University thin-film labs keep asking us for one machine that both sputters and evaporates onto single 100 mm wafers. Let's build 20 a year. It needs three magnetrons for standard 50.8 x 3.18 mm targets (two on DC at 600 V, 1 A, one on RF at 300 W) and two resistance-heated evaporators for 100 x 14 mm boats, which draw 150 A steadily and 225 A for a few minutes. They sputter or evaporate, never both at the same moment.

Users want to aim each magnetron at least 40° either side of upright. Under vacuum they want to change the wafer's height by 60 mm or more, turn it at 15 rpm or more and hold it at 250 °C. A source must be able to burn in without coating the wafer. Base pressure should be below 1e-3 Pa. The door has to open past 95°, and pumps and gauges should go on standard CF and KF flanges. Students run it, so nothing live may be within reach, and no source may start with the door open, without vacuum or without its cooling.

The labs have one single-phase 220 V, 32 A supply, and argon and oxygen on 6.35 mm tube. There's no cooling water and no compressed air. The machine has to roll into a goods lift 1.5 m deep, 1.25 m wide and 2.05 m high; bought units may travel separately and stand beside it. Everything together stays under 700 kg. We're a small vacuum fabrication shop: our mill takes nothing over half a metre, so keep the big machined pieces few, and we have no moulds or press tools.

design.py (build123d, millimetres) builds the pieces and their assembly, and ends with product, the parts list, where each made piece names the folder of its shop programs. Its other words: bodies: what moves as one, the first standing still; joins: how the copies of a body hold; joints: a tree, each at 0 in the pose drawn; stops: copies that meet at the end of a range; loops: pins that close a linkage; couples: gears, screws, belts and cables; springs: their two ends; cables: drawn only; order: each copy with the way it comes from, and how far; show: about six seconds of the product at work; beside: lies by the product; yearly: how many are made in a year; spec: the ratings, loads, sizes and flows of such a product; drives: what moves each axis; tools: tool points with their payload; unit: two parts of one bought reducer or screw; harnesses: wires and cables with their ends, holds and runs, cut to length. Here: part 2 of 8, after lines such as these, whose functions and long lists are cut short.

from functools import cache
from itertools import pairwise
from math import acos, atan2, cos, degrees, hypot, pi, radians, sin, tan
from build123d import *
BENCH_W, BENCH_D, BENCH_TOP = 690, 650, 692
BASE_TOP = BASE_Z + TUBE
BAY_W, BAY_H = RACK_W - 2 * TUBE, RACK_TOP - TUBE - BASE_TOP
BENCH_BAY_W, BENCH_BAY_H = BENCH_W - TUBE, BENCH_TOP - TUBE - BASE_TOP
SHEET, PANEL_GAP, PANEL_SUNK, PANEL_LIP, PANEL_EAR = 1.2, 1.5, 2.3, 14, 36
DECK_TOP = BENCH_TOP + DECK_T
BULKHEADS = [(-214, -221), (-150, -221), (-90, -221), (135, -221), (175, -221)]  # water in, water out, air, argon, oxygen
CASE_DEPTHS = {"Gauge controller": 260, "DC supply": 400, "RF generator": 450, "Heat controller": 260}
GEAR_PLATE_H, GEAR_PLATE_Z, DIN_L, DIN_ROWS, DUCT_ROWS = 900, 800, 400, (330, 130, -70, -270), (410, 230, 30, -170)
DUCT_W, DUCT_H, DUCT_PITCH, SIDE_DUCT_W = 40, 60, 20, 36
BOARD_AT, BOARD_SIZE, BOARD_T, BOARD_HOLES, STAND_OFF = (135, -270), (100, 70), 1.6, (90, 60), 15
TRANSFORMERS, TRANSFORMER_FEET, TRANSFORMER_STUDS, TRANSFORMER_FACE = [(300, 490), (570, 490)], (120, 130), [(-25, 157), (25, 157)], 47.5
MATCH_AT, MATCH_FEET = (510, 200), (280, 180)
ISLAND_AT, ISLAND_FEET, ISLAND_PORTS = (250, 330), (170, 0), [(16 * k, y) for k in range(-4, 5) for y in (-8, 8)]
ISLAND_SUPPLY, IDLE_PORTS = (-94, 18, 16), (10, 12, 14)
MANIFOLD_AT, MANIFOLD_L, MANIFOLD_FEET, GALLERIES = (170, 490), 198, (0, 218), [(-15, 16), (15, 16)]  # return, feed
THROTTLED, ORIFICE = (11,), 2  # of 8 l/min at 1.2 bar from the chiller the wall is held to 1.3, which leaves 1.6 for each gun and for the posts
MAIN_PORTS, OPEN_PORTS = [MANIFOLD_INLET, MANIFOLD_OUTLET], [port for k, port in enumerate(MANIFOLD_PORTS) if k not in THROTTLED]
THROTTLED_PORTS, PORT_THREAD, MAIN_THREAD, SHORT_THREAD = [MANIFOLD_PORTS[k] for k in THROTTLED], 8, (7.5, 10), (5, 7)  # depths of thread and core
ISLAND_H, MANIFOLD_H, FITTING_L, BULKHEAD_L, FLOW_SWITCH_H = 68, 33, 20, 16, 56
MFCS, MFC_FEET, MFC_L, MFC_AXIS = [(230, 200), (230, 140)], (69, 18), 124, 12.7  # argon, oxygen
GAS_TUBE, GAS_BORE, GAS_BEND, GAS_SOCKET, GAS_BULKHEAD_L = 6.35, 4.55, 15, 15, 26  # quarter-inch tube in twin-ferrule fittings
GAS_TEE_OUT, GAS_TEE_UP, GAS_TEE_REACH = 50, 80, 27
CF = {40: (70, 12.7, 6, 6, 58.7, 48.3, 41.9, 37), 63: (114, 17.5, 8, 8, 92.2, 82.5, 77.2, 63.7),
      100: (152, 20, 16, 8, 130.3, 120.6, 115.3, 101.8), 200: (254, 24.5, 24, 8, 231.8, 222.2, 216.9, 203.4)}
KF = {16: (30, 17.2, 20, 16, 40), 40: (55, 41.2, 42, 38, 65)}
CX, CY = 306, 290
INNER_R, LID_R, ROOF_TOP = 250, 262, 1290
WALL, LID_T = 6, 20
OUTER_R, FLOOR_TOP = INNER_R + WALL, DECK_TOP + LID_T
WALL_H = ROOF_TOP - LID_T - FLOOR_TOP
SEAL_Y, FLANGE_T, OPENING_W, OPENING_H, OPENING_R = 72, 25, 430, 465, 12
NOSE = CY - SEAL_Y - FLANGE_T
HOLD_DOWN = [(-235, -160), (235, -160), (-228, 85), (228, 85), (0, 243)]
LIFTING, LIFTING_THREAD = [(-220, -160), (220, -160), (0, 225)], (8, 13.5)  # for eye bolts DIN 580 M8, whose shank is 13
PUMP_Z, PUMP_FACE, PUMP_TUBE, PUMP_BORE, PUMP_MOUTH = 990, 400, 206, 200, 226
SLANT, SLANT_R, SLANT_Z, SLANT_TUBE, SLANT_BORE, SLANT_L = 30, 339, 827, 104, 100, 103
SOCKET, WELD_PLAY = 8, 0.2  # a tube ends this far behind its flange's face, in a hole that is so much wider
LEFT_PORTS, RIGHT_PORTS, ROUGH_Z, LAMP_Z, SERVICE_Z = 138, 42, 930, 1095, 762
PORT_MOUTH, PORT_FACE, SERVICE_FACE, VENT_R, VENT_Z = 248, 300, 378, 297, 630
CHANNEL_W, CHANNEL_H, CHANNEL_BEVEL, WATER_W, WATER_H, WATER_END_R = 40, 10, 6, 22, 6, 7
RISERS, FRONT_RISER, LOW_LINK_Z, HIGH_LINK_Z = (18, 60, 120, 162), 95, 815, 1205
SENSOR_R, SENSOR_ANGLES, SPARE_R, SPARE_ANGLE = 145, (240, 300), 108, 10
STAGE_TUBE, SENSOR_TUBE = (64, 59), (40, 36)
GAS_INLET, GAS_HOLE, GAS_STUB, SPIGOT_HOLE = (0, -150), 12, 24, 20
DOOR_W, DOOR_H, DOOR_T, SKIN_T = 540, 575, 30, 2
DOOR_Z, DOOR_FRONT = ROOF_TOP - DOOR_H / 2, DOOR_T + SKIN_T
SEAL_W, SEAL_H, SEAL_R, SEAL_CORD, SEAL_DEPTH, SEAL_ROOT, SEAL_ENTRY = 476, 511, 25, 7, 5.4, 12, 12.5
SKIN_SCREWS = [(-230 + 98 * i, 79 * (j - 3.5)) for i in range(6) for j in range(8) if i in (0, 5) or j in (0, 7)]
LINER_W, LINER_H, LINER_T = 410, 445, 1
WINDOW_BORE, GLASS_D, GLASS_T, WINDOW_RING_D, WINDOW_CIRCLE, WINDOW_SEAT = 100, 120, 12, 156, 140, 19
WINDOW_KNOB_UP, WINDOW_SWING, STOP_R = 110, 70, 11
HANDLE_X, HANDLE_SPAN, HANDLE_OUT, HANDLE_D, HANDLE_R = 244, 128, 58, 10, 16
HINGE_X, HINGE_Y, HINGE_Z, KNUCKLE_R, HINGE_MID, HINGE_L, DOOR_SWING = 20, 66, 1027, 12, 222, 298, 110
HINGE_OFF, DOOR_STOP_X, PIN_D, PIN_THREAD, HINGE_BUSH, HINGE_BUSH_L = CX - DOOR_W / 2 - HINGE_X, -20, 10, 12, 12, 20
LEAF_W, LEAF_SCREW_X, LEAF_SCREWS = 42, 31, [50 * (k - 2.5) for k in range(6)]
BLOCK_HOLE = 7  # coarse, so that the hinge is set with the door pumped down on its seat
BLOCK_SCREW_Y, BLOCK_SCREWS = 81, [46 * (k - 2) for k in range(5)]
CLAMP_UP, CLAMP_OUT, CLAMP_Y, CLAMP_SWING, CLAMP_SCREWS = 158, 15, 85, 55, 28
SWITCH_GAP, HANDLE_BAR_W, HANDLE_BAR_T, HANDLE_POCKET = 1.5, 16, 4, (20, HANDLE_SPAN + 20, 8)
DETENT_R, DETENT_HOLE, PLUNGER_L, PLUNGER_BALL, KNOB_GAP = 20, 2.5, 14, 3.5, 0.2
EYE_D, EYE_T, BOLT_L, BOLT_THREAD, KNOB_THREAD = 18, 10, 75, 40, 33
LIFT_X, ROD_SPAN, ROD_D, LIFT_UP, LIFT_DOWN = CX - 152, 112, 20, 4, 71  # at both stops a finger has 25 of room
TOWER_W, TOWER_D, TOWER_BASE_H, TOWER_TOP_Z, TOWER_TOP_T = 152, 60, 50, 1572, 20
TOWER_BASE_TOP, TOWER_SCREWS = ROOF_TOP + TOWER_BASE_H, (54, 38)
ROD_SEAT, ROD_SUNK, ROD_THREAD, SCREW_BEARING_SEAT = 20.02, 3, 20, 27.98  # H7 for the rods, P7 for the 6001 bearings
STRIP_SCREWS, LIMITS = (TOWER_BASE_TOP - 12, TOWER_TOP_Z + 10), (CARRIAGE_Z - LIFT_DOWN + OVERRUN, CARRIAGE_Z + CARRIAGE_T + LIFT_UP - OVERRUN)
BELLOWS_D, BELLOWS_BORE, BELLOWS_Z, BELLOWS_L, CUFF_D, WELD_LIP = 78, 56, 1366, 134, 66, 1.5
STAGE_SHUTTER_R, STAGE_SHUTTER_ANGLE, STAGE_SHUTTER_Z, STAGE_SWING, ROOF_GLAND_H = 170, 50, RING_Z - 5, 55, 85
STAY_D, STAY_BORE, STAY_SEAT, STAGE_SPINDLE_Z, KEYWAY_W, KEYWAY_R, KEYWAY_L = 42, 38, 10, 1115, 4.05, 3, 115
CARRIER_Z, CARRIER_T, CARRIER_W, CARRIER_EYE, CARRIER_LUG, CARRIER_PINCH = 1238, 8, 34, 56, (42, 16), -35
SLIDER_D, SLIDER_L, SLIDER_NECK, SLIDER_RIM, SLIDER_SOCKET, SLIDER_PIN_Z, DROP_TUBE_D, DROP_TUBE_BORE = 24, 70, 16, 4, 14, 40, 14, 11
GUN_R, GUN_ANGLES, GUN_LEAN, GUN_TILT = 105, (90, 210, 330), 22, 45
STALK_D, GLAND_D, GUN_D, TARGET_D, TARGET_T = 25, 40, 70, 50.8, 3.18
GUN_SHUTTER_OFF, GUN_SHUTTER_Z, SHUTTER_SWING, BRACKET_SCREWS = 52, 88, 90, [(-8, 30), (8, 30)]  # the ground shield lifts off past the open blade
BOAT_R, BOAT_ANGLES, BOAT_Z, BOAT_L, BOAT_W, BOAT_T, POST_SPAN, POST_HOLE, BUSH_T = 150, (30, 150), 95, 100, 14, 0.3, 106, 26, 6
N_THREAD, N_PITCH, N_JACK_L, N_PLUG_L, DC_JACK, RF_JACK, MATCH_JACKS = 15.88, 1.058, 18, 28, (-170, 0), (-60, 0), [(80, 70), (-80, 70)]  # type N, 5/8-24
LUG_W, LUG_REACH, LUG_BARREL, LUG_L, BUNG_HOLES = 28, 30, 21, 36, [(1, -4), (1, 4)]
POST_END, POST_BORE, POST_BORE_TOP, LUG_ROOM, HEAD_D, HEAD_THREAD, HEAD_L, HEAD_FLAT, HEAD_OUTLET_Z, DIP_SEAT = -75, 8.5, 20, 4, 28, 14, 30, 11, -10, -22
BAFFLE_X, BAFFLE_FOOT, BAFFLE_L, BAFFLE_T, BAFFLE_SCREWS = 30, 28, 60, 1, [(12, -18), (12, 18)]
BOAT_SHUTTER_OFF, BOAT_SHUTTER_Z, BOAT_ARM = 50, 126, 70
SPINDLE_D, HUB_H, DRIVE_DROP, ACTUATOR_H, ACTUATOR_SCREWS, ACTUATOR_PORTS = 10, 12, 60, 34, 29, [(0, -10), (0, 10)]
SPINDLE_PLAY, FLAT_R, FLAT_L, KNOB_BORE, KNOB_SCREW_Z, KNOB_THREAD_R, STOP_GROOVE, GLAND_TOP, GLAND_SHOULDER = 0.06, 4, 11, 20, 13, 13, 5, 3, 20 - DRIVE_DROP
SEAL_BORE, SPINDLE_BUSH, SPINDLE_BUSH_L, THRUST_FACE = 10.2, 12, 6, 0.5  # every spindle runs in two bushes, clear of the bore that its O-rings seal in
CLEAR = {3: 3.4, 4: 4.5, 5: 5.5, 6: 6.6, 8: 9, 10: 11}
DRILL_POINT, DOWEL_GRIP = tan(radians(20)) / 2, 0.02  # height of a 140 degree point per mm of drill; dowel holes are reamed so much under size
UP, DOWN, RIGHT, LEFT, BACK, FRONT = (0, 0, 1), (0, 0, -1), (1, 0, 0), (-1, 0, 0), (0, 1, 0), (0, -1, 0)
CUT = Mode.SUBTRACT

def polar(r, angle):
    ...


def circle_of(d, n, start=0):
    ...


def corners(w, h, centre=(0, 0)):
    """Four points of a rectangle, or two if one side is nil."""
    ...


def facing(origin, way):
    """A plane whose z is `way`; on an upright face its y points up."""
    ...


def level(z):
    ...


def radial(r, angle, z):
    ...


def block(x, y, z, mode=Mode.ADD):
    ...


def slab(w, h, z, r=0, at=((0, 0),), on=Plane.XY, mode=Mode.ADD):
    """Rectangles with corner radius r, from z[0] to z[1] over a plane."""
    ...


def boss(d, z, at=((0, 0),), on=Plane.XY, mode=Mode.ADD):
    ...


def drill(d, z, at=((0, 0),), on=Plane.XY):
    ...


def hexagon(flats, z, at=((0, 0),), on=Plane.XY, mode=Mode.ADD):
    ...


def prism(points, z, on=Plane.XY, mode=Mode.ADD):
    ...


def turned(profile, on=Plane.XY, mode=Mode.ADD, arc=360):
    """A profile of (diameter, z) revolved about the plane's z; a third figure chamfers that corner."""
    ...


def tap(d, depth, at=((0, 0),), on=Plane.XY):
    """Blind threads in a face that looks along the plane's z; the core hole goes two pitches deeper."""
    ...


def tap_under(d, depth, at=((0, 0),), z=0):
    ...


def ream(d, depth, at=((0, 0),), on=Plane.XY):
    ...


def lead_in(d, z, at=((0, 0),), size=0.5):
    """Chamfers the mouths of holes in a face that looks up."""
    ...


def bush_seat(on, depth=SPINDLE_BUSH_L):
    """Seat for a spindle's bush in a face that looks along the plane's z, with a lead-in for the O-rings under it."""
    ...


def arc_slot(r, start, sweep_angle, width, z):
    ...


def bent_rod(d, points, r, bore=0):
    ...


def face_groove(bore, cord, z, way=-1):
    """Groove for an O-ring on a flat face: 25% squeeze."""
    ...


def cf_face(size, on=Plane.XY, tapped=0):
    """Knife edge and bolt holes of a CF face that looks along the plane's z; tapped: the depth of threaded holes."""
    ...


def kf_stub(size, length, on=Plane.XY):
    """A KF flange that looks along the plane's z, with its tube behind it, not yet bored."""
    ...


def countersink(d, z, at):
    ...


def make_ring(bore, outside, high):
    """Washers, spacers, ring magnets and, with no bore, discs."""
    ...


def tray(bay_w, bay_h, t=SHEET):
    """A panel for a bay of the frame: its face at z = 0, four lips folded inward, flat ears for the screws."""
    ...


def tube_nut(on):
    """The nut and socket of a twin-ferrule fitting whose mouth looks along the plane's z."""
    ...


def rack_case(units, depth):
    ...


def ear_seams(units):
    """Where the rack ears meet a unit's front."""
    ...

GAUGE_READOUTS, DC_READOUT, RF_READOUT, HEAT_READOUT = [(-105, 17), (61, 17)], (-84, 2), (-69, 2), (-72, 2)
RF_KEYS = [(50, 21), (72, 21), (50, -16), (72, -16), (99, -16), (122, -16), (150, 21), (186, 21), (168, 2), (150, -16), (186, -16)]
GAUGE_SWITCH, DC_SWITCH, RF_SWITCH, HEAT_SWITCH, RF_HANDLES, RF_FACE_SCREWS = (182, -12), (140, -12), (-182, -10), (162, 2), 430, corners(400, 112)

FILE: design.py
def make_dc_supply():
    rocker = make_rocker()
    with BuildPart() as unit:
        rack_case(2, CASE_DEPTHS["DC supply"])
        boss(N_THREAD, (-N_JACK_L, 0), [DC_JACK], level(-CASE_DEPTHS["DC supply"]))
        slab(106, 40, (-2, 0), at=[DC_READOUT], mode=CUT)
        boss(5, (0, 1.5), corners(122, 54, DC_READOUT))
        turned([(0, 0), (28, 0), (25, 16), (0, 16)], Plane((24, 2, 0)))
        with Locations(DC_SWITCH):
            add(rocker)
    return unit.part


def make_rf_generator():
    with BuildPart() as unit:
        rack_case(3, CASE_DEPTHS["RF generator"])
        boss(N_THREAD, (-N_JACK_L, 0), [RF_JACK], level(-CASE_DEPTHS["RF generator"]))
        slab(120, 46, (-2, 0), at=[RF_READOUT], mode=CUT)
        slab(22, 30, (-2, 0), at=[RF_SWITCH], mode=CUT)
        slab(12, 12, (-2, 0), at=RF_KEYS, mode=CUT)
        boss(6, (0, 1.5), RF_FACE_SCREWS)
        hexagon(2, (0.5, 1.5), RF_FACE_SCREWS, mode=CUT)
        turned([(0, 0), (28, 0), (25, 14), (0, 14)], Plane((110, 21, 0)))
    return unit.part


def make_rf_handle():
    with BuildPart() as handle:
        bent_rod(8, [(0, -50, 0), (0, -50, 34), (0, 50, 34), (0, 50, 0)], 12)
    return handle.part


def make_rf_key():
    with BuildPart() as key:
        slab(12, 12, (-2, 2))
    return key.part


@cache
def make_rocker():
    with BuildPart() as rocker:
        slab(22, 30, (-2, 2))
        prism([(-11, 2), (11, 2), (11, 7), (0, 4), (-11, 3)], (-8, 8), Plane.YZ)
    return rocker.part


def make_heat_controller():
    with BuildPart() as unit:
        rack_case(2, CASE_DEPTHS["Heat controller"])
        ear_seams(2)
        slab(66, 46, (-2, 0), at=[HEAT_READOUT], mode=CUT)
        slab(22, 30, (-2, 0), at=[HEAT_SWITCH], mode=CUT)
        boss(17, (0, 3), corners(50, 0, (61, 3)))
        boss(11, (3, 6), corners(50, 0, (61, 3)))
    return unit.part


# ---------------------------------------------------------------- electrical plate and bench units
GEAR_SHEET = 2
RAIL_SCREWS = corners(DIN_L - 20, 0)
SIDE_DUCTS, SIDE_DUCT_SCREWS = corners(DIN_L + SIDE_DUCT_W + 1, 0), [(0, y) for y in DIN_ROWS[:3]]
GEAR_SCREWS = [(x, y) for y in DIN_ROWS + DUCT_ROWS for x, _ in RAIL_SCREWS] + [(x, y) for x, _ in SIDE_DUCTS for _, y in SIDE_DUCT_SCREWS]
# name: rail, places along it, width, height, depth
DIN_UNITS = {"Branch breaker": (0, (-172, -135, -98), 36, 82, 70), "Small breaker": (0, (-61, -24, 13), 36, 82, 70), "Contactor": (0, (55, 105), 45, 78, 85),
             "Boat selector": (0, (155,), 45, 78, 85),
             "Control supply": (1, (-155,), 55, 125, 115), "PLC": (1, (-48,), 150, 90, 75), "Lamp relay": (1, (46,), 35, 90, 70), "Stepper driver": (1, (85, 135), 34, 118, 76),
             "Thickness monitor": (1, (172,), 32, 90, 75),
             "Thyristor controller": (2, (-142,), 80, 130, 130), "Lamp supply": (2, (-79,), 39, 124, 117), "Heater relay": (2, (-42,), 30, 100, 105), "Turbo controller": (2, (70,), 190, 130, 150),
             "Stop relay": (2, (177,), 22.5, 99, 100), "Terminal row": (3, (-60,), 260, 50, 42)}
END_STOPS = [(0, -195), (0, 183), (1, -188), (1, 193), (2, -187), (2, 193), (3, -195), (3, 75)]  # rail, place


def make_gear_plate():
    with BuildPart() as plate:
        tray(BAY_W, GEAR_PLATE_H, GEAR_SHEET)
        drill(4, (-GEAR_SHEET, 0), GEAR_SCREWS)
        drill(3, (-GEAR_SHEET, 0), corners(*BOARD_HOLES, BOARD_AT))
    return plate.part


def make_din_rail():
    half = [(13.5, 0), (13.5, 6.5), (17.5, 6.5), (17.5, 7.5), (12.5, 7.5), (12.5, 1)]  # IEC 60715, 35 x 7.5
    with BuildPart() as rail:
        prism(half + [(-y, z) for y, z in reversed(half)], (-DIN_L / 2, DIN_L / 2), Plane.YZ)
        drill(CLEAR[4], (0, 1), RAIL_SCREWS)
    return rail.part


def make_wire_duct():
    with BuildPart() as duct:
        slab(DIN_L, DUCT_W, (0, DUCT_H))
        slab(DIN_L, DUCT_W - 3, (1, DUCT_H), mode=CUT)
        slab(14, DUCT_W, (10, DUCT_H), at=[(DUCT_PITCH * k, 0) for k in range(-9, 10)], mode=CUT)
        drill(CLEAR[4], (0, 1), RAIL_SCREWS)
    return duct.part


def make_side_duct():
    """Its fingers are broken out where the level ducts meet it."""
    ends = (DUCT_ROWS[-1] - DUCT_W / 2, DUCT_ROWS[0] + 12)
    with BuildPart() as duct:
        block((-SIDE_DUCT_W / 2, SIDE_DUCT_W / 2), ends, (0, DUCT_H))
        block((1.5 - SIDE_DUCT_W / 2, SIDE_DUCT_W / 2 - 1.5), ends, (1, DUCT_H), CUT)
        slab(SIDE_DUCT_W, 8, (10, DUCT_H), at=[(0, y) for y in range(DUCT_ROWS[-1], DUCT_ROWS[0], DUCT_PITCH)], mode=CUT)
        slab(SIDE_DUCT_W, 2 * DUCT_W, (1, DUCT_H), at=[(0, y) for y in DUCT_ROWS], mode=CUT)
        drill(CLEAR[4], (0, 1), SIDE_DUCT_SCREWS)
    return duct.part


def make_interlock_board():
    with BuildPart() as board:
        slab(*BOARD_SIZE, (0, BOARD_T), 2)
        drill(3.2, (0, BOARD_T), corners(*BOARD_HOLES))
    return board.part


def make_stand_off():
    with BuildPart() as pillar:
        hexagon(5.5, (0, STAND_OFF))
        boss(3, (-6, 0))
        drill(3, (STAND_OFF - 8, STAND_OFF))
    return pillar.part


def make_earth_stud():
    with BuildPart() as stud:  # ISO 13918 PT
        turned([(0, 0), (7.5, 0), (7.5, 1), (6, 1), (6, 16, 0.6), (0, 16)])
    return stud.part


def make_din_unit(w, h, depth):
    """A unit whose foot snaps over the rail; z = 0 is the rail's top."""
    with BuildPart() as unit:
        slab(w, h, (0, 0.7 * depth))
        slab(w, 0.55 * h, (0.7 * depth, depth))
        for side in (-1, 1):
            prism([(side * y, z) for y, z in ((17.5, 0), (17.5, -1), (17, -1), (18, -4), (19, -4), (19, 0))], (-w / 2, w / 2), Plane.YZ)
    return unit.part


def unit_feet(w, h, feet):
    slab(w, h, (0, 3), 3)
    drill(CLEAR[6], (0, 3), corners(*feet))


PRIMARY_Y, PRIMARY_Z = 62, 95


def make_transformer():
    with BuildPart() as transformer:
        unit_feet(150, 150, TRANSFORMER_FEET)
        slab(168, 70, (3, 143))
        slab(108, 112, (33, 113), 18)
        block((-14, 14), (0, PRIMARY_Y), (PRIMARY_Z - 8, PRIMARY_Z + 8))  # mains terminals
        slab(25, 5, (113, 170), at=[(x, 2.5 - TRANSFORMER_FACE) for x, _ in TRANSFORMER_STUDS])
        boss(10, (0, 18), TRANSFORMER_STUDS, Plane.XZ.offset(TRANSFORMER_FACE))
    return transformer.part


def make_cable_lug(stud, angled):
    """A lug with 120 mm2 of copper crimped in its barrel; its palm lies on z = 0."""
    barrel = lug_mouth(angled)
    with BuildPart() as lug:
        boss(LUG_W, (0, LUG_ROOM))
        block((-LUG_BARREL / 2 + 1, LUG_BARREL / 2 - 1), (0, LUG_REACH), (0, LUG_ROOM))
        boss(LUG_BARREL, (-LUG_L, 0), on=barrel)
        drill(stud + 1, (0, LUG_ROOM))
    return lug.part


def lug_mouth(angled):
    return facing((0, LUG_REACH, LUG_L), UP) if angled else facing((0, LUG_REACH - 10 + LUG_L, LUG_BARREL / 2 + 0.5), BACK)


def make_matching_box():
    with BuildPart() as box:
        unit_feet(300, 220, MATCH_FEET)
        slab(260, 220, (3, 130), 3)
        boss(N_THREAD, (0, N_JACK_L), MATCH_JACKS, level(130))
    return box.part


def make_valve_island():
    """Supply and silenced exhaust lie in its left end; the spare port of each single-acting valve is plugged."""
    x, y, z = ISLAND_SUPPLY
    with BuildPart() as island:
        unit_feet(186, 60, ISLAND_FEET)
        slab(152, 60, (3, 28))
        slab(15, 84, (28, 58), 1, [(x, 0) for x, _ in ISLAND_PORTS[::2]])
        boss(10, (58, ISLAND_H), ISLAND_PORTS)
        drill(2.5, (58, ISLAND_H), [port for k, port in enumerate(ISLAND_PORTS) if k not in IDLE_PORTS])
        boss(6, (ISLAND_H, ISLAND_H + 12), [ISLAND_PORTS[k] for k in IDLE_PORTS])
        boss(14, (x, 0), [(y, z)], Plane.YZ)
        drill(6, (x, x + 16), [(y, z)], Plane.YZ)
        turned([(0, -18), (14, -18), (14, -12), (11, -12), (8, 4), (0, 4)], facing((x, -y, z), LEFT))
    return island.part


def make_water_manifold():
    """Two galleries, return and feed, each with a main port and six branches, and plugged at both ends."""
    with BuildPart() as manifold:
        unit_feet(60, MANIFOLD_FEET[1] + 16, MANIFOLD_FEET)
        slab(60, MANIFOLD_L, (3, MANIFOLD_H))
        drill(12.5, (-MANIFOLD_L / 2, MANIFOLD_L / 2), GALLERIES, Plane.XZ)
        for way in (FRONT, BACK):
            drill(14, (-13, 0), GALLERIES, facing(Vector(way) * MANIFOLD_L / 2, way))  # M14x1.5
        top = level(MANIFOLD_H)
        drill(9, (GALLERIES[0][1], MANIFOLD_H), MAIN_PORTS + OPEN_PORTS)
        drill(10, (-PORT_THREAD, 0), OPEN_PORTS, top)  # M10x1
        drill(12.5, (-MAIN_THREAD[1], 0), MAIN_PORTS, top)
        drill(14, (-MAIN_THREAD[0], 0), MAIN_PORTS, top)  # M14x1.5
        drill(ORIFICE, (GALLERIES[0][1], MANIFOLD_H), THROTTLED_PORTS)
        drill(9, (-SHORT_THREAD[1], 0), THROTTLED_PORTS, top)
        drill(10, (-SHORT_THREAD[0], 0), THROTTLED_PORTS, top)  # M10x1
    return manifold.part


def make_gallery_plug():
    with BuildPart() as plug:
        turned([(0, -10), (14, -10, 1), (14, 0), (19, 0), (19, 3, 0.5), (0, 3)])
        hexagon(6, (-3, 3), mode=CUT)
    return plug.part


def make_flow_switch():
    """Water enters at the top and drives a magnet piston down to the reed contact; a spring lifts it off when the flow fails. The contact's box is clipped on once the body is screwed in."""
    with BuildPart() as switch:
        boss(20, (0, FLOW_SWITCH_H))
        hexagon(22, (FLOW_SWITCH_H - 14, FLOW_SWITCH_H))
        boss(10, (-6, 0))
        block((-26, -5), (-8, 8), (4, 36))
        drill(6, (-6, FLOW_SWITCH_H))
        drill(10, (FLOW_SWITCH_H - 8, FLOW_SWITCH_H))
    return switch.part


def make_flow_controller():
    """MFC foot: 124 over the ends, axis 12.7 up, two M4 on a diagonal."""
    with BuildPart() as controller:
        slab(80, 28, (0, 26))
        slab(76, 26, (26, 125), 2)
        boss(11, (-MFC_L / 2, MFC_L / 2), [(0, MFC_AXIS)], Plane.YZ)
        for way in (LEFT, RIGHT):
            tube_nut(facing((way[0] * MFC_L / 2, 0, MFC_AXIS), way))
        drill(GAS_BORE, (-MFC_L / 2, MFC_L / 2), [(0, MFC_AXIS)], Plane.YZ)
        drill(4, (0, 8), [(k * MFC_FEET[0] / 2, k * MFC_FEET[1] / 2) for k in (-1, 1)])
    return controller.part


def make_gas_tee():
    """Its run stands upright and its branch looks along +y."""
    ends = [facing(Vector(way) * GAS_TEE_REACH, way) for way in (UP, DOWN, BACK)]
    with BuildPart() as tee:
        Box(13, 16, 16)
        for end in ends:
            boss(11, (-GAS_TEE_REACH, 0), on=end)
            tube_nut(end)
        drill(GAS_BORE, (-GAS_TEE_REACH, GAS_TEE_REACH))
        drill(4.3, (-GAS_TEE_REACH, 0), on=ends[2])
    return tee.part


# Gas runs from each bulkhead to its flow controller, up to the tee, and through the feed to the chamber's floor
GAS_ENTRIES = [Vector(PANEL_SUNK + GAS_BULKHEAD_L - GAS_SOCKET, BENCH_D / 2 - x, BASE_TOP + BENCH_BAY_H / 2 + z) for x, z in BULKHEADS[3:]]
MFC_INLETS, MFC_OUTLETS = ([Vector(x + side * (MFC_L / 2 - GAS_SOCKET), y, BASE_TOP + MFC_AXIS) for x, y in MFCS] for side in (-1, 1))
GAS_TEE_AT, GAS_TEE_SEAT = MFC_OUTLETS[1] + Vector(GAS_TEE_OUT, 0, GAS_TEE_UP), GAS_TEE_REACH - GAS_SOCKET
GAS_DROPS, GAS_RISE = [b - a for a, b in zip(GAS_ENTRIES, MFC_INLETS)], Vector(CX, CY, DECK_TOP - GAS_STUB) + Vector(GAS_INLET) - GAS_TEE_AT
GAS_OFFSET = hypot(GAS_DROPS[0].Y, GAS_DROPS[0].Z)
GAS_PATHS = {"Gas line": [(0, 0, 0), (65, 0, 0), (65 + GAS_OFFSET, GAS_OFFSET, 0), (GAS_DROPS[0].X, GAS_OFFSET, 0)],
             "Argon riser": [(0, 0, 0), (GAS_TEE_OUT, 0, 0), (GAS_TEE_OUT, 0, GAS_TEE_UP), (GAS_TEE_OUT, MFCS[1][1] - MFCS[0][1] + GAS_TEE_SEAT, GAS_TEE_UP)],
             "Oxygen riser": [(0, 0, 0), (GAS_TEE_OUT, 0, 0), (GAS_TEE_OUT, 0, GAS_TEE_UP - GAS_TEE_SEAT)],
             "Gas feed": [(0, 0, GAS_TEE_SEAT), (0, 0, 100), (GAS_RISE.X, 0, 100 - GAS_RISE.X), tuple(GAS_RISE)]}


def make_gas_tube(name):
    with BuildPart() as tube:
        bent_rod(GAS_TUBE, GAS_PATHS[name], GAS_BEND, GAS_BORE)
    return tube.part


# ---------------------------------------------------------------- chamber
def station(r, angle):
    """A source's place on the floor, its x toward the chamber's axis."""
    return Pos(*polar(r, angle)) * Rot(Z=angle + 180)


def spots(stations, points):
    return [tuple((s * Pos(*p)).position)[:2] for s in stations for p in points]


GUN_STATIONS, BOAT_STATIONS = [station(GUN_R, a) for a in GUN_ANGLES], [station(BOAT_R, a) for a in BOAT_ANGLES]
POSTS, BOAT_SHIELD_SCREWS = corners(0, POST_SPAN), [(side * x, y) for side in (-1, 1) for x, y in BAFFLE_SCREWS]


def d_shape(r, z, mode=Mode.ADD):
    """The chamber's plan: round behind the axis, straight from there to the door flange."""
    with BuildSketch(level(z[0])) as plan:
        with BuildLine():
            Polyline((-r, 0), (-r, -NOSE), (r, -NOSE), (r, 0))
            ThreePointArc((r, 0), (0, r), (-r, 0))
        make_face()
    extrude(plan.sketch, z[1] - z[0], dir=UP, mode=mode)


def make_chamber_floor():
    through, guns, drives = (-LID_T, 0), spots(GUN_STATIONS, [(0, 0)]), spots(GUN_STATIONS, [(0, GUN_SHUTTER_OFF)]) + spots(BOAT_STATIONS, [(-BOAT_SHUTTER_OFF, 0)])
    with BuildPart() as floor:
        d_shape(LID_R, through)
        drill(GLAND_D + WELD_PLAY, through, guns)
        drill(SPIGOT_HOLE, through, drives)
        drill(POST_HOLE, through, spots(BOAT_STATIONS, POSTS))  # baseplate hole 26
        drill(GAS_HOLE, through, [GAS_INLET])
        tap(4, 9, spots(BOAT_STATIONS, BOAT_SHIELD_SCREWS))
        tap_under(10, 12.5, HOLD_DOWN, -LID_T)
    return floor.part


def make_chamber_roof():
    through = (-LID_T, 0)
    with BuildPart() as roof:
        d_shape(LID_R, through)
        drill(STAGE_TUBE[0] + WELD_PLAY, through)
        drill(SENSOR_TUBE[0] + WELD_PLAY, through, [polar(SENSOR_R, a) for a in SENSOR_ANGLES])
        drill(KF[40][2] + WELD_PLAY, through, [polar(SPARE_R, SPARE_ANGLE)])
        drill(SPIGOT_HOLE, through, [polar(STAGE_SHUTTER_R, STAGE_SHUTTER_ANGLE)])
        tap(8, 12.5, corners(*TOWER_SCREWS, (LIFT_X - CX, 0)))
        tap(*LIFTING_THREAD, LIFTING)
    return roof.part


def slant_face(z):
    return facing((-SLANT_R, 0, z), (-cos(radians(SLANT)), 0, -sin(radians(SLANT))))


# tube, bearing, height
WALL_PORTS = [(PUMP_TUBE, 90, PUMP_Z), (KF[16][2], RIGHT_PORTS, ROUGH_Z), (KF[40][2], RIGHT_PORTS, LAMP_Z), *((KF[40][2], LEFT_PORTS, z) for z in (SERVICE_Z, ROUGH_Z, LAMP_Z))]


def make_chamber_wall():
    with BuildPart() as wall:
        d_shape(OUTER_R, (0, WALL_H))
        d_shape(INNER_R, (0, WALL_H), CUT)
        for d, angle, z in WALL_PORTS:
            drill(d + WELD_PLAY, (0, LID_R), on=radial(0, angle, z - FLOOR_TOP))
        drill(SLANT_TUBE + WELD_PLAY, (-2 * SLANT_L, 0), on=slant_face(SLANT_Z - FLOOR_TOP))
    return wall.part


# Threads in the right edge of the door flange: height, depth behind the seal face
CLEVIS_THREADS, DOOR_SWITCH_THREAD = [p for y in (-CLAMP_UP, CLAMP_UP) for p in corners(CLAMP_SCREWS + 12, 0, (y, SEAL_Y - CLAMP_Y))], (-230, -6)


def make_door_flange():
    """Seal face at z = 0, about the door's middle."""
    with BuildPart() as flange:
        block((-DOOR_W / 2, DOOR_W / 2), (DECK_TOP - DOOR_Z, DOOR_H / 2), (-FLANGE_T, 0))
        slab(OPENING_W, OPENING_H, (-FLANGE_T, 0), OPENING_R, mode=CUT)
        edge = Plane.YZ.offset(DOOR_W / 2)
        tap(5, 13, CLEVIS_THREADS, edge)
        tap(3, 9, [DOOR_SWITCH_THREAD], edge)
    return flange.part


def make_hinge_pad():
    with BuildPart() as pad:
        slab(30, HINGE_MID, (OUTER_R - DOOR_W / 2, 0))
        drill(6, (OUTER_R - DOOR_W / 2, 0), [(0, y) for y in BLOCK_SCREWS])
    return pad.part


def make_weld_flange(size, tube, bore, tapped):
    (outside, thick), socket = CF[size][:2], tube + WELD_PLAY
    with BuildPart() as flange:
        turned([(bore, 0), (outside, 0, 1), (outside, -thick, 1), (socket, -thick, 0.5), (socket, -SOCKET), (bore, -SOCKET)])
        cf_face(size, tapped=thick if tapped else 0)
    return flange.part


def make_pump_tube():
    return make_ring(PUMP_BORE, PUMP_TUBE, PUMP_FACE - SOCKET - PUMP_MOUTH)


def make_pump_screen():
    with BuildPart() as screen:
        boss(PUMP_BORE, (0, 1))
        for k in range(-7, 8):
            length = round((92 ** 2 - (12 * abs(k) + 4) ** 2) ** 0.5) - 3
            slab(length, 9, (0, 1), 2, corners(length + 4, 0, (0, 12 * k)), mode=CUT)
    return screen.part


def make_slant_tube():
    with BuildPart() as tube:
        boss(SLANT_TUBE, (-2 * SLANT_L, 0))
        drill(SLANT_BORE, (-2 * SLANT_L, 0))
        split(bisect_by=Plane((0, 0, -SLANT_L), z_dir=(0, sin(radians(SLANT)), cos(radians(SLANT)))))
    return tube.part


def make_slant_blank():
    outside, thick = CF[100][:2]
    with BuildPart() as blank:
        turned([(0, 0), (outside, 0, 1), (outside, -thick, 1), (0, -thick)])
        cf_face(100)
    return blank.part


def make_cf_port(size, tube, bore, high):
    """A half nipple that reaches through the roof."""
    outside, thick = CF[size][:2]
    with BuildPart() as port:
        turned([(bore, 0), (outside, 0, 0.5), (outside, -thick, 0.5), (tube, -thick), (tube, -high - LID_T, 0.5), (bore, -high - LID_T)])
        cf_face(size, tapped=thick)
    return port.part


def make_kf_port(size, length):
    with BuildPart() as port:
        kf_stub(size, length)
        drill(KF[size][3], (-length, 0))
    return port.part


def make_service_port():
    with BuildPart() as port:
        kf_stub(40, SERVICE_FACE - PORT_MOUTH)
        drill(KF[40][3], (PORT_MOUTH - SERVICE_FACE, 0))
        drill(KF[16][2], (0, 30), [(0, VENT_R - SERVICE_FACE)], Plane.XZ)
    return port.part


def make_gas_inlet():
    spigot, end = GAS_HOLE - 0.1, -LID_T - GAS_STUB
    with BuildPart() as inlet:  # weld end 6.35
        turned([(GAS_BORE, 4), (spigot, 4, 0.5), (spigot, -LID_T), (15, -LID_T), (15, -LID_T - 6, 0.5), (GAS_TUBE, -LID_T - 6), (GAS_TUBE, end), (GAS_BORE, end)])
    return inlet.part


# Water channels welded on the wall, in section: (height over the wall, across)
CHANNEL_SIDE = [(0, CHANNEL_W / 2), (CHANNEL_H - CHANNEL_BEVEL, CHANNEL_W / 2), (CHANNEL_H, CHANNEL_W / 2 - CHANNEL_BEVEL)]
CHANNEL = [(h, -across) for h, across in CHANNEL_SIDE] + CHANNEL_SIDE[::-1]
WATERWAY = [(0, -WATER_W / 2), (WATER_H, -WATER_W / 2), (WATER_H, WATER_W / 2), (0, WATER_W / 2)]
RISER_L, RISER_R, WALL_FITTING_Z = HIGH_LINK_Z - LOW_LINK_Z, (OUTER_R ** 2 - WATER_W ** 2 / 4) ** 0.5, 2


def level_run(start, arc):
    for section, mode in ((CHANNEL, Mode.ADD), (WATERWAY, CUT)):
        turned([(2 * (OUTER_R + h), z) for h, z in section], Plane.XY.rotated((0, 0, start)), mode, arc)


def mitre(angle, side):
    """Ends a link on the riser at that bearing; side: 1 if the link runs on anticlockwise."""
    split(bisect_by=Plane((0, 0, 0), z_dir=(*polar(side, angle + 90), 1)))


def make_water_riser(falling=False):
    """From the middle of a low link to the middle of a high one; the water comes down through its mirror image."""
    with BuildPart() as riser:
        prism(CHANNEL, (-CHANNEL_W, RISER_L + CHANNEL_W))
        prism(WATERWAY, (-CHANNEL_W, RISER_L + CHANNEL_W), mode=CUT)
        split(bisect_by=Plane((0, 0, 0), z_dir=(0, 1, 1)))
        split(bisect_by=Plane((0, 0, RISER_L), z_dir=(0, -1, -1)))
        if falling:
            mirror(about=Plane.XZ, mode=Mode.REPLACE)
    return riser.part


def make_front_riser(falling=False):
    with BuildPart() as riser:
        prism(CHANNEL, (-CHANNEL_W / 2, RISER_L + CHANNEL_W))
        slab(WATER_W, 2 * RISER_L + WATER_W, (0, WATER_H), WATER_END_R, [(0, RISER_L)], Plane.YZ, CUT)
        split(bisect_by=Plane((0, 0, RISER_L), z_dir=(0, -1, -1)))
        drill(10, (0, CHANNEL_H), [(0, WALL_FITTING_Z)], Plane.YZ)  # M10x1
        if falling:
            mirror(about=Plane.XZ, mode=Mode.REPLACE)
    return riser.part


def make_water_link(arc):
    with BuildPart() as link:
        level_run(-arc / 2 - 10, arc + 20)
        mitre(-arc / 2, 1)
        mitre(arc / 2, -1)
    return link.part


def make_side_link(left=False):
    """From the first riser on the round wall to the one on the flat wall."""
    flat = Plane.XZ.shift_origin((OUTER_R, 0, 0))
    with BuildPart() as link:
        level_run(0, RISERS[0] + 10)
        prism(CHANNEL, (0, FRONT_RISER + CHANNEL_W), flat)
        prism(WATERWAY, (0, FRONT_RISER + CHANNEL_W), flat, CUT)
        mitre(RISERS[0], -1)
        split(bisect_by=Plane((0, -FRONT_RISER, 0), z_dir=(0, 1, 1)))
        if left:
            mirror(about=Plane.YZ, mode=Mode.REPLACE)
    return link.part


def make_push_fitting(thread=10, length=4, bore=6):
    with BuildPart() as fitting:
        hexagon(thread + 4, (0, 8))
        turned([(0, -length), (thread, -length), (thread, 8), (thread + 3, 8), (thread + 3, FITTING_L), (0, FITTING_L)])
        drill(bore, (-length, FITTING_L))
    return fitting.part


# ---------------------------------------------------------------- door; seal face at z = 0, z outward
LINER_SCREWS, HANDLE_FEET = corners(LINER_W - 30, LINER_H - 30), corners(0, HANDLE_SPAN, (HANDLE_X, 0))
WINDOW_SCREWS, WINDOW_SPINDLE, WINDOW_STOP = circle_of(WINDOW_CIRCLE, 8), [(0, WINDOW_KNOB_UP)], [(0, WINDOW_KNOB_UP - STOP_R)]
DOOR_BUSHES = (0, DOOR_T - SPINDLE_BUSH_L)
DOOR_LEAF_SCREWS = [(HINGE_X + LEAF_SCREW_X - CX, HINGE_Z - DOOR_Z + z) for z in LEAF_SCREWS]
FORK_THREADS, WINDOW_SEAL = [p for y in (-CLAMP_UP, CLAMP_UP) for p in corners(CLAMP_SCREWS, 0, (y, 20))], (106, 4)
BLOCK_FRONT, BLOCK_FACE, BLOCK_R = (DOOR_STOP_X * cos(radians(DOOR_SWING)) - HINGE_OFF) / sin(radians(DOOR_SWING)), 4, 6
LEAF_SEAT, LEAF_BEVEL, KNUCKLES, PIN_END = SEAL_Y - DOOR_T - HINGE_Y, 8, (-HINGE_MID / 2 - 2.2, HINGE_MID / 2 + 2), HINGE_L / 2 + 10
LEAF_FACE = LEAF_SEAT - 12


def seal_path(z):
    with BuildSketch(level(z)) as outline:
        RectangleRounded(SEAL_W, SEAL_H, SEAL_R)
    return outline.sketch.wire()


def make_door():
    root = SEAL_ROOT / 2
    mouth, front = root - SEAL_DEPTH / tan(radians(60)), level(DOOR_T)
    with BuildPart() as door:
        slab(DOOR_W, DOOR_H, (0, DOOR_T), 3)
        with BuildSketch(Plane.XZ), Locations((SEAL_W / 2, 0)):
            Polygon((-mouth, -1), (mouth, -1), (mouth, 0), (root, SEAL_DEPTH), (-root, SEAL_DEPTH), (-mouth, 0), align=None)
        sweep(path=seal_path(0), mode=CUT)  # dovetail groove
        drill(SEAL_ENTRY, (0, SEAL_DEPTH), [(0, -SEAL_H / 2)])  # lets the cutter in, and a pick under the seal
        drill(WINDOW_BORE, (0, DOOR_T))
        drill(GLASS_D + 1, (WINDOW_SEAT, DOOR_T))
        face_groove(*WINDOW_SEAL, WINDOW_SEAT)
        tap(5, 10, WINDOW_SCREWS, front)
        tap(3, 7.5, SKIN_SCREWS, front)
        tap(6, 16, DOOR_LEAF_SCREWS, front)
        slab(*HANDLE_POCKET[:2], (DOOR_T - HANDLE_POCKET[2], DOOR_T), 8, [(HANDLE_X, 0)], mode=CUT)
        drill(SEAL_BORE, (0, DOOR_T), WINDOW_SPINDLE)
        for z in DOOR_BUSHES:
            drill(SPINDLE_BUSH, (z, z + SPINDLE_BUSH_L), WINDOW_SPINDLE)
        ream(4 - DOWEL_GRIP, 6, WINDOW_STOP, front)
        tap_under(4, 9, LINER_SCREWS)
        tap(5, 12, FORK_THREADS, Plane.YZ.offset(DOOR_W / 2))
    return door.part


def make_door_seal():
    with BuildPart() as seal:
        with BuildSketch(Plane.XZ), Locations((SEAL_W / 2, 0)):
            Circle(SEAL_CORD / 2)
        sweep(path=seal_path(0))
    return seal.part

def make_door_skin():
    through = (0, SKIN_T)
    with BuildPart() as skin:
        slab(DOOR_W, DOOR_H, through, 3)
        drill(GLASS_D + 1, through)
        drill(CLEAR[5], through, WINDOW_SCREWS + HANDLE_FEET)
        slab(2 * (LEAF_W - HINGE_OFF) + 1, HINGE_L + 1, through, at=[(-DOOR_W / 2, HINGE_Z - DOOR_Z)], mode=CUT)  # the hinge leaf sits on the door itself
        drill(SPINDLE_D + 1, through, WINDOW_SPINDLE)
        drill(CLEAR[4], through, WINDOW_STOP)
        drill(DETENT_HOLE, through, [Vector(*WINDOW_SPINDLE[0]) + polar(DETENT_R, WINDOW_SWING - 90)])  # the knob's ball holds the shutter open here
        drill(CLEAR[3], through, SKIN_SCREWS)
    return skin.part


def make_door_liner():
    with BuildPart() as liner:
        slab(LINER_W, LINER_H, (-LINER_T, 0), 8)
        drill(WINDOW_BORE, (-LINER_T, 0))
        drill(SPINDLE_D + 1, (-LINER_T, 0), WINDOW_SPINDLE)
        drill(CLEAR[4], (-LINER_T, 0), LINER_SCREWS)
    return liner.part


def make_window_ring():
    with BuildPart() as ring:
        turned([(108, 0), (WINDOW_RING_D, 0), (WINDOW_RING_D, 5), (WINDOW_RING_D - 2, 6), (110, 6), (108, 5)])
        drill(CLEAR[5], (0, 6), WINDOW_SCREWS)
        countersink(5, 6, WINDOW_SCREWS)
    return ring.part


def make_door_handle():
    with BuildPart() as handle:
        bent_rod(HANDLE_D, [(0, -HANDLE_SPAN / 2, 0), (0, -HANDLE_SPAN / 2, HANDLE_OUT), (0, HANDLE_SPAN / 2, HANDLE_OUT), (0, HANDLE_SPAN / 2, 0)], HANDLE_R)
        drill(5, (0, 12), corners(0, HANDLE_SPAN))
    return handle.part


def make_handle_bar():
    """Behind the skin, it spreads the handle's pull along the sheet."""
    with BuildPart() as bar:
        slab(HANDLE_BAR_W, HANDLE_SPAN + HANDLE_BAR_W, (0, HANDLE_BAR_T), 6)
        drill(CLEAR[5], (0, HANDLE_BAR_T), corners(0, HANDLE_SPAN))
    return bar.part


def make_hinge_block():
    """About the pin. Its front left corner stops the door's edge at full swing."""
    high, screws = (-HINGE_MID / 2, HINGE_MID / 2), [(BLOCK_SCREW_Y, z) for z in BLOCK_SCREWS]
    with BuildPart() as hinge:
        prism([(DOOR_STOP_X, BLOCK_FRONT), (KNUCKLE_R, BLOCK_FRONT), (KNUCKLE_R, 8), (HINGE_OFF, 8), (HINGE_OFF, BLOCK_SCREW_Y + 15), (BLOCK_FACE, BLOCK_SCREW_Y + 15), (BLOCK_FACE, 14), (DOOR_STOP_X, 14)], high)
        fillet(hinge.edges().filter_by(Axis.Z).group_by(Axis.Y)[0].sort_by(Axis.X)[-1], BLOCK_R)
        drill(HINGE_BUSH, high)
        drill(BLOCK_HOLE, (BLOCK_FACE, HINGE_OFF), screws, Plane.YZ)
        drill(11, (BLOCK_FACE, BLOCK_FACE + 6), screws, Plane.YZ)
    return hinge.part


def make_hinge_leaf():
    screws = [(LEAF_SCREW_X, z) for z in LEAF_SCREWS]
    with BuildPart() as leaf:
        block((HINGE_OFF, LEAF_W), (LEAF_FACE, LEAF_SEAT), (-HINGE_L / 2, HINGE_L / 2))
        for z in ((KNUCKLES[1], HINGE_L / 2), (-HINGE_L / 2, KNUCKLES[0])):
            boss(2 * KNUCKLE_R, z)
            prism([(-KNUCKLE_R, 0), (-KNUCKLE_R, LEAF_FACE + LEAF_BEVEL), (LEAF_BEVEL - KNUCKLE_R, LEAF_FACE), (HINGE_OFF, LEAF_FACE), (HINGE_OFF, LEAF_SEAT), (KNUCKLE_R, LEAF_SEAT), (KNUCKLE_R, 0)], z)
        drill(PIN_D + 0.1, (-HINGE_L / 2, HINGE_L / 2))
        drill(CLEAR[6], (-LEAF_SEAT, -LEAF_FACE), screws, Plane.XZ)
        drill(11, (6 - LEAF_SEAT, -LEAF_FACE), screws, Plane.XZ)
    return leaf.part


def make_hinge_pin():
    with BuildPart() as pin:
        turned([(0, -PIN_END), (PIN_D, -PIN_END, 1), (PIN_D, PIN_END, 1), (0, PIN_END)])  # M10 at both ends
    return pin.part


CLAMP_STOP, CLEVIS_FOOT = tuple(Vector(7, -13).rotate(Axis.Z, CLAMP_SWING))[:2], 5 - CLAMP_OUT


def make_clamp_clevis():
    """About the swing bolt's pivot."""
    with BuildPart() as clevis:
        block((-CLAMP_OUT, 21), (-11, 11), (-12, 12))
        block((-CLAMP_OUT, CLEVIS_FOOT), (-11, 11), (-26, 26))
        block((CLEVIS_FOOT, 21), (-11, 11), (-EYE_T / 2 - 0.3, EYE_T / 2 + 0.3), CUT)
        drill(6 - DOWEL_GRIP, (-12, 12))
        drill(4 - DOWEL_GRIP, (-12, 12), [CLAMP_STOP])
        drill(CLEAR[5], (-CLAMP_OUT, CLEVIS_FOOT), corners(0, CLAMP_SCREWS + 12), Plane.YZ)
    return clevis.part


def make_swing_bolt():
    with BuildPart() as bolt:
        with BuildSketch():
            Circle(EYE_D / 2)
            Polygon((0, 0), (0, -BOLT_L), (4, -BOLT_L), (5, 1 - BOLT_L), (5, 0), align=None)  # M10
            split(bisect_by=Plane.YZ)
        revolve(axis=Axis.Y)
        Box(2 * EYE_D, 3 * BOLT_L, EYE_T, mode=Mode.INTERSECT)
        drill(6.2, (-EYE_T / 2, EYE_T / 2))
    return bolt.part


def make_clamp_fork():
    """On the door's edge at z = 0; x runs toward the chamber."""
    with BuildPart() as fork:
        block((-12, 9), (-20, 20), (0, 27))
        block((-12, 9), (-5.5, 5.5), (CLAMP_OUT, 27), CUT)
        drill(11, (-12, 9), [(0, CLAMP_OUT)], Plane.YZ)
        drill(CLEAR[5], (0, 27), corners(0, CLAMP_SCREWS))
        drill(9.5, (6, 27), corners(0, CLAMP_SCREWS))
    return fork.part


def make_clamp_knob():
    with BuildPart() as knob:
        turned([(0, 0), (24, 0, 0.5), (24, 8), (18, 12), (18, 24), (42, 32), (42, 48), (38, 50), (0, 50)])
        tap_under(10, KNOB_THREAD)
    return knob.part


def make_proximity_switch(nose=0):
    """Flat switch on one screw; it senses toward -z at 15 from that screw."""
    with BuildPart() as switch:
        slab(14, 30, (0, 8), 1.5, [(0, 9)])
        drill(CLEAR[3], (0, 8))
        if nose:
            boss(9.5, (-nose, 0), [(0, 15)])  # reaches through the strip to 1 from the steel carriage
    return switch.part


# ---------------------------------------------------------------- shutters
def seal_grooves(heights):
    for z in heights:
        turned([(7, z - 1.3), (SPINDLE_D, z - 1.3), (SPINDLE_D, z + 1.3), (7, z + 1.3)], mode=CUT)


def make_spindle_bush():
    outside = SPINDLE_BUSH + 0.04
    with BuildPart() as bush:
        turned([(SPINDLE_D, 0, 0.3), (outside, 0), (outside, SPINDLE_BUSH_L), (SPINDLE_D, SPINDLE_BUSH_L, 0.3)])
    return bush.part


def make_hand_spindle(length, seals, keyed=False):
    """From z = 0 to its knob, with a flat for the knob's set screw, and a flat for a hub or a keyway for a slider."""
    d = SPINDLE_D - SPINDLE_PLAY
    with BuildPart() as spindle:
        turned([(0, 0), (d, 0, 0.5), (d, length, 0.5), (0, length)])
        seal_grooves(seals)
        block((-5, -FLAT_R), (-5, 5), (length - FLAT_L, length), CUT)
        if keyed:
            slab(KEYWAY_W, 2 * KEYWAY_L, (-d, -KEYWAY_R), 2, on=Plane.YZ, mode=CUT)
        else:
            block((-5, -FLAT_R), (-5, 5), (0, FLAT_L), CUT)
    return spindle.part


STAY_Z, SLIDER_Z = CARRIER_Z - 2, CARRIER_Z + CARRIER_T + SLIDER_RIM - SLIDER_L
STAY_L, DROP_TUBE_L = BELLOWS_Z + BELLOWS_L + STAY_SEAT - STAY_Z, SLIDER_Z + SLIDER_SOCKET - STAGE_SHUTTER_Z


def make_shutter_carrier():
    """Clamped on the stay's foot; its fork lies in the slider's neck."""
    (lug_l, lug_w), pinch = CARRIER_LUG, [(CARRIER_PINCH, CARRIER_T / 2)]
    with BuildPart() as carrier:
        with BuildSketch():
            Circle(CARRIER_EYE / 2)
            Rectangle(STAGE_SHUTTER_R + SLIDER_D / 2, CARRIER_W, align=(Align.MIN, Align.CENTER))
            Rectangle(lug_l, lug_w, align=(Align.MAX, Align.CENTER))
            Circle(STAY_D / 2 + 0.03, mode=CUT)
            Rectangle(lug_l, SLIT, align=(Align.MAX, Align.CENTER), mode=CUT)
            SlotCenterPoint((STAGE_SHUTTER_R + SLIDER_D, 0), (STAGE_SHUTTER_R - 2, 0), SLIDER_NECK + 1, mode=CUT)
        extrude(amount=CARRIER_T)
        drill(4, (-lug_w / 2, 0), pinch, Plane.XZ)
        drill(CLEAR[4], (0, lug_w / 2), pinch, Plane.XZ)
    return carrier.part


def make_shutter_slider():
    """Its pin runs in the spindle's keyway, and its socket holds the tube that the blade hangs on."""
    rim = SLIDER_L - SLIDER_RIM
    neck, socket = rim - CARRIER_T - 0.5, DROP_TUBE_D + 0.05
    with BuildPart() as slider:
        turned([(socket, 0), (SLIDER_D, 0, 0.5), (SLIDER_D, neck), (SLIDER_NECK, neck), (SLIDER_NECK, rim), (SLIDER_D, rim), (SLIDER_D, SLIDER_L, 0.5), (SPINDLE_D, SLIDER_L),
                (SPINDLE_D, SLIDER_SOCKET), (socket, SLIDER_SOCKET)])
        drill(4 - DOWEL_GRIP, (-SLIDER_D / 2, 0), [(0, SLIDER_PIN_Z)], Plane.YZ)
        drill(4, (-SLIDER_D / 2, 0), [(0, SLIDER_SOCKET / 2)], Plane.YZ)
    return slider.part


DRIVE_SEALS, DRIVE_SCREW_Z, GUN_SPINDLE_TOP = (-30, -22), 9 - DRIVE_DROP, 12
ROPE_D, ROPE_SOCKET, ROPE_SCREW_Z = 4, 14, 6.5  # the flexible shaft slides in its lower socket as the head is tilted, and is then clamped


def make_drive_spindle(top, for_gun=False):
    """z = 0 is the chamber's floor; its socket sits on the actuator's shaft."""
    d, foot, shoulder = SPINDLE_D - SPINDLE_PLAY, 2 - DRIVE_DROP, GLAND_SHOULDER - THRUST_FACE - 0.1
    with BuildPart() as spindle:
        turned([(0, foot), (16, foot, 0.5), (16, shoulder), (d, shoulder), (d, top, 0.5), (0, top)])
        ream(6, 14, on=facing((0, 0, foot), DOWN))
        seal_grooves(DRIVE_SEALS)
        drill(4, (-8, 0), [(0, DRIVE_SCREW_Z)], Plane.YZ)
        if for_gun:
            ream(ROPE_D, ROPE_SOCKET, on=level(top))
            drill(3, (-d / 2, 0), [(0, ROPE_SCREW_Z)], Plane.YZ)
        else:
            block((-5, -FLAT_R), (-5, 5), (top - FLAT_L, top), CUT)
    return spindle.part


def make_shutter_gland():
    """Its lower bush stands proud, and takes the air's push on the spindle."""
    spigot = SPIGOT_HOLE - 0.1
    with BuildPart() as gland:
        turned([(SEAL_BORE, GLAND_TOP), (spigot, GLAND_TOP, 0.5), (spigot, -LID_T), (40, -LID_T), (40, -DRIVE_DROP, 0.5), (18, -DRIVE_DROP, 0.5), (18, GLAND_SHOULDER), (SEAL_BORE, GLAND_SHOULDER)])
        bush_seat(level(GLAND_TOP))
        bush_seat(facing((0, 0, GLAND_SHOULDER), DOWN), SPINDLE_BUSH_L - THRUST_FACE)
        tap_under(3, 7.5, corners(ACTUATOR_SCREWS, 0), -DRIVE_DROP)
    return gland.part


ROOF_STOP = [polar(STOP_R, -STAGE_SWING)]  # the blade opens toward the back, where it hides no boat from its crystal


def make_roof_gland():
    spigot = SPIGOT_HOLE - 0.1
    with BuildPart() as gland:
        turned([(SEAL_BORE, -LID_T), (spigot, -LID_T, 0.5), (spigot, 0), (32, 0), (32, ROOF_GLAND_H, 0.5), (SEAL_BORE, ROOF_GLAND_H)])
        bush_seat(level(ROOF_GLAND_H))
        bush_seat(facing((0, 0, -LID_T), DOWN))
        ream(4 - DOWEL_GRIP, 8, ROOF_STOP, level(ROOF_GLAND_H))
    return gland.part


def make_actuator():
    with BuildPart() as case:
        boss(40, (-ACTUATOR_H, 0))
        drill(6.1, (-20, 0))
        drill(CLEAR[3], (-ACTUATOR_H, 0), corners(ACTUATOR_SCREWS, 0))
        boss(8, (-ACTUATOR_H - 12, -ACTUATOR_H), ACTUATOR_PORTS)
    return case.part


@cache
def make_output_shaft(d, inside, outside):
    """A motor's or actuator's shaft, with its flat toward -x."""
    with BuildPart() as shaft:
        boss(d, (-inside, outside))
        block((-d / 2, 0.5 - d / 2), (-d, d), (3, outside), CUT)
    return shaft.part


@cache
def make_shutter_hub(bore):
    with BuildPart() as hub:
        turned([(bore, 0, 0.3), (bore + 10, 0, 0.3), (bore + 10, HUB_H, 0.3), (bore, HUB_H, 0.3)])
        drill(4, (-bore - 5, 0), [(0, HUB_H / 2)], Plane.YZ)
    return hub.part


def make_blade(d, arm, bore, thick=1):
    """A disc on an arm along +x."""
    with BuildPart() as blade:
        with BuildSketch():
            SlotCenterPoint((arm / 2, 0), (arm, 0), bore + 12)
            with Locations((arm, 0)):
                Circle(d / 2)
            Circle(bore / 2 + 0.25, mode=CUT)
        extrude(amount=thick)
    return blade.part


def make_knob_cap():
    return make_ring(0, 52, 1)


def make_shutter_knob(d, high, swing, plunger=None):
    """The arc groove underneath runs on a stop pin."""
    with BuildPart() as knob:
        turned([(0, 0), (d, 0, 0.5), (d, high, 1), (0, high)])
        ream(SPINDLE_D, KNOB_BORE, on=facing((0, 0, 0), DOWN))
        drill(4, (-d / 2, 0), [(0, KNOB_SCREW_Z)], Plane.YZ)
        drill(CLEAR[4], (-d / 2, -KNOB_THREAD_R), [(0, KNOB_SCREW_Z)], Plane.YZ)
        arc_slot(STOP_R, 0.5 - swing, swing - 1, 4.2, (0, STOP_GROOVE))
        if plunger:
            drill(6, (0, high), [plunger])
            drill(CLEAR[6], (PLUNGER_L + 1, high), [plunger])
    return knob.part


def make_ball_plunger():
    """Its ball is pressed in by the face that it runs on, at z = 0."""
    with BuildPart() as plunger:
        turned([(0, KNOB_GAP), (6, KNOB_GAP, 0.8), (6, KNOB_GAP + PLUNGER_L, 0.5), (0, KNOB_GAP + PLUNGER_L)])
        hexagon(3, (PLUNGER_L - 2, PLUNGER_L + 1), mode=CUT)
        with Locations((0, 0, PLUNGER_BALL / 2)):
            Sphere(PLUNGER_BALL / 2)
    return plunger.part


# ---------------------------------------------------------------- lift
RODS = corners(ROD_SPAN, 0)
ROD_L = TOWER_TOP_Z - TOWER_BASE_TOP


def make_lift_base():
    top = TOWER_BASE_H
    with BuildPart() as base:
        slab(TOWER_W, TOWER_D, (0, top))
        chamfer(base.edges().filter_by(Axis.Z), 3)
        drill(ROD_SEAT, (top - ROD_SUNK, top), RODS)
        tap(12, ROD_SUNK + ROD_THREAD + 3, RODS, level(top))
        drill(SCREW_BEARING_SEAT, (top - 8, top))
        lead_in(SCREW_BEARING_SEAT, top)
        drill(23, (top - 12, top))
        drill(CLEAR[8], (0, top), corners(*TOWER_SCREWS))
        drill(14, (30, top), corners(*TOWER_SCREWS))
        tap(4, 9, [(0, STRIP_SCREWS[0] - ROOF_TOP)], Plane.XZ.offset(TOWER_D / 2))
    return base.part
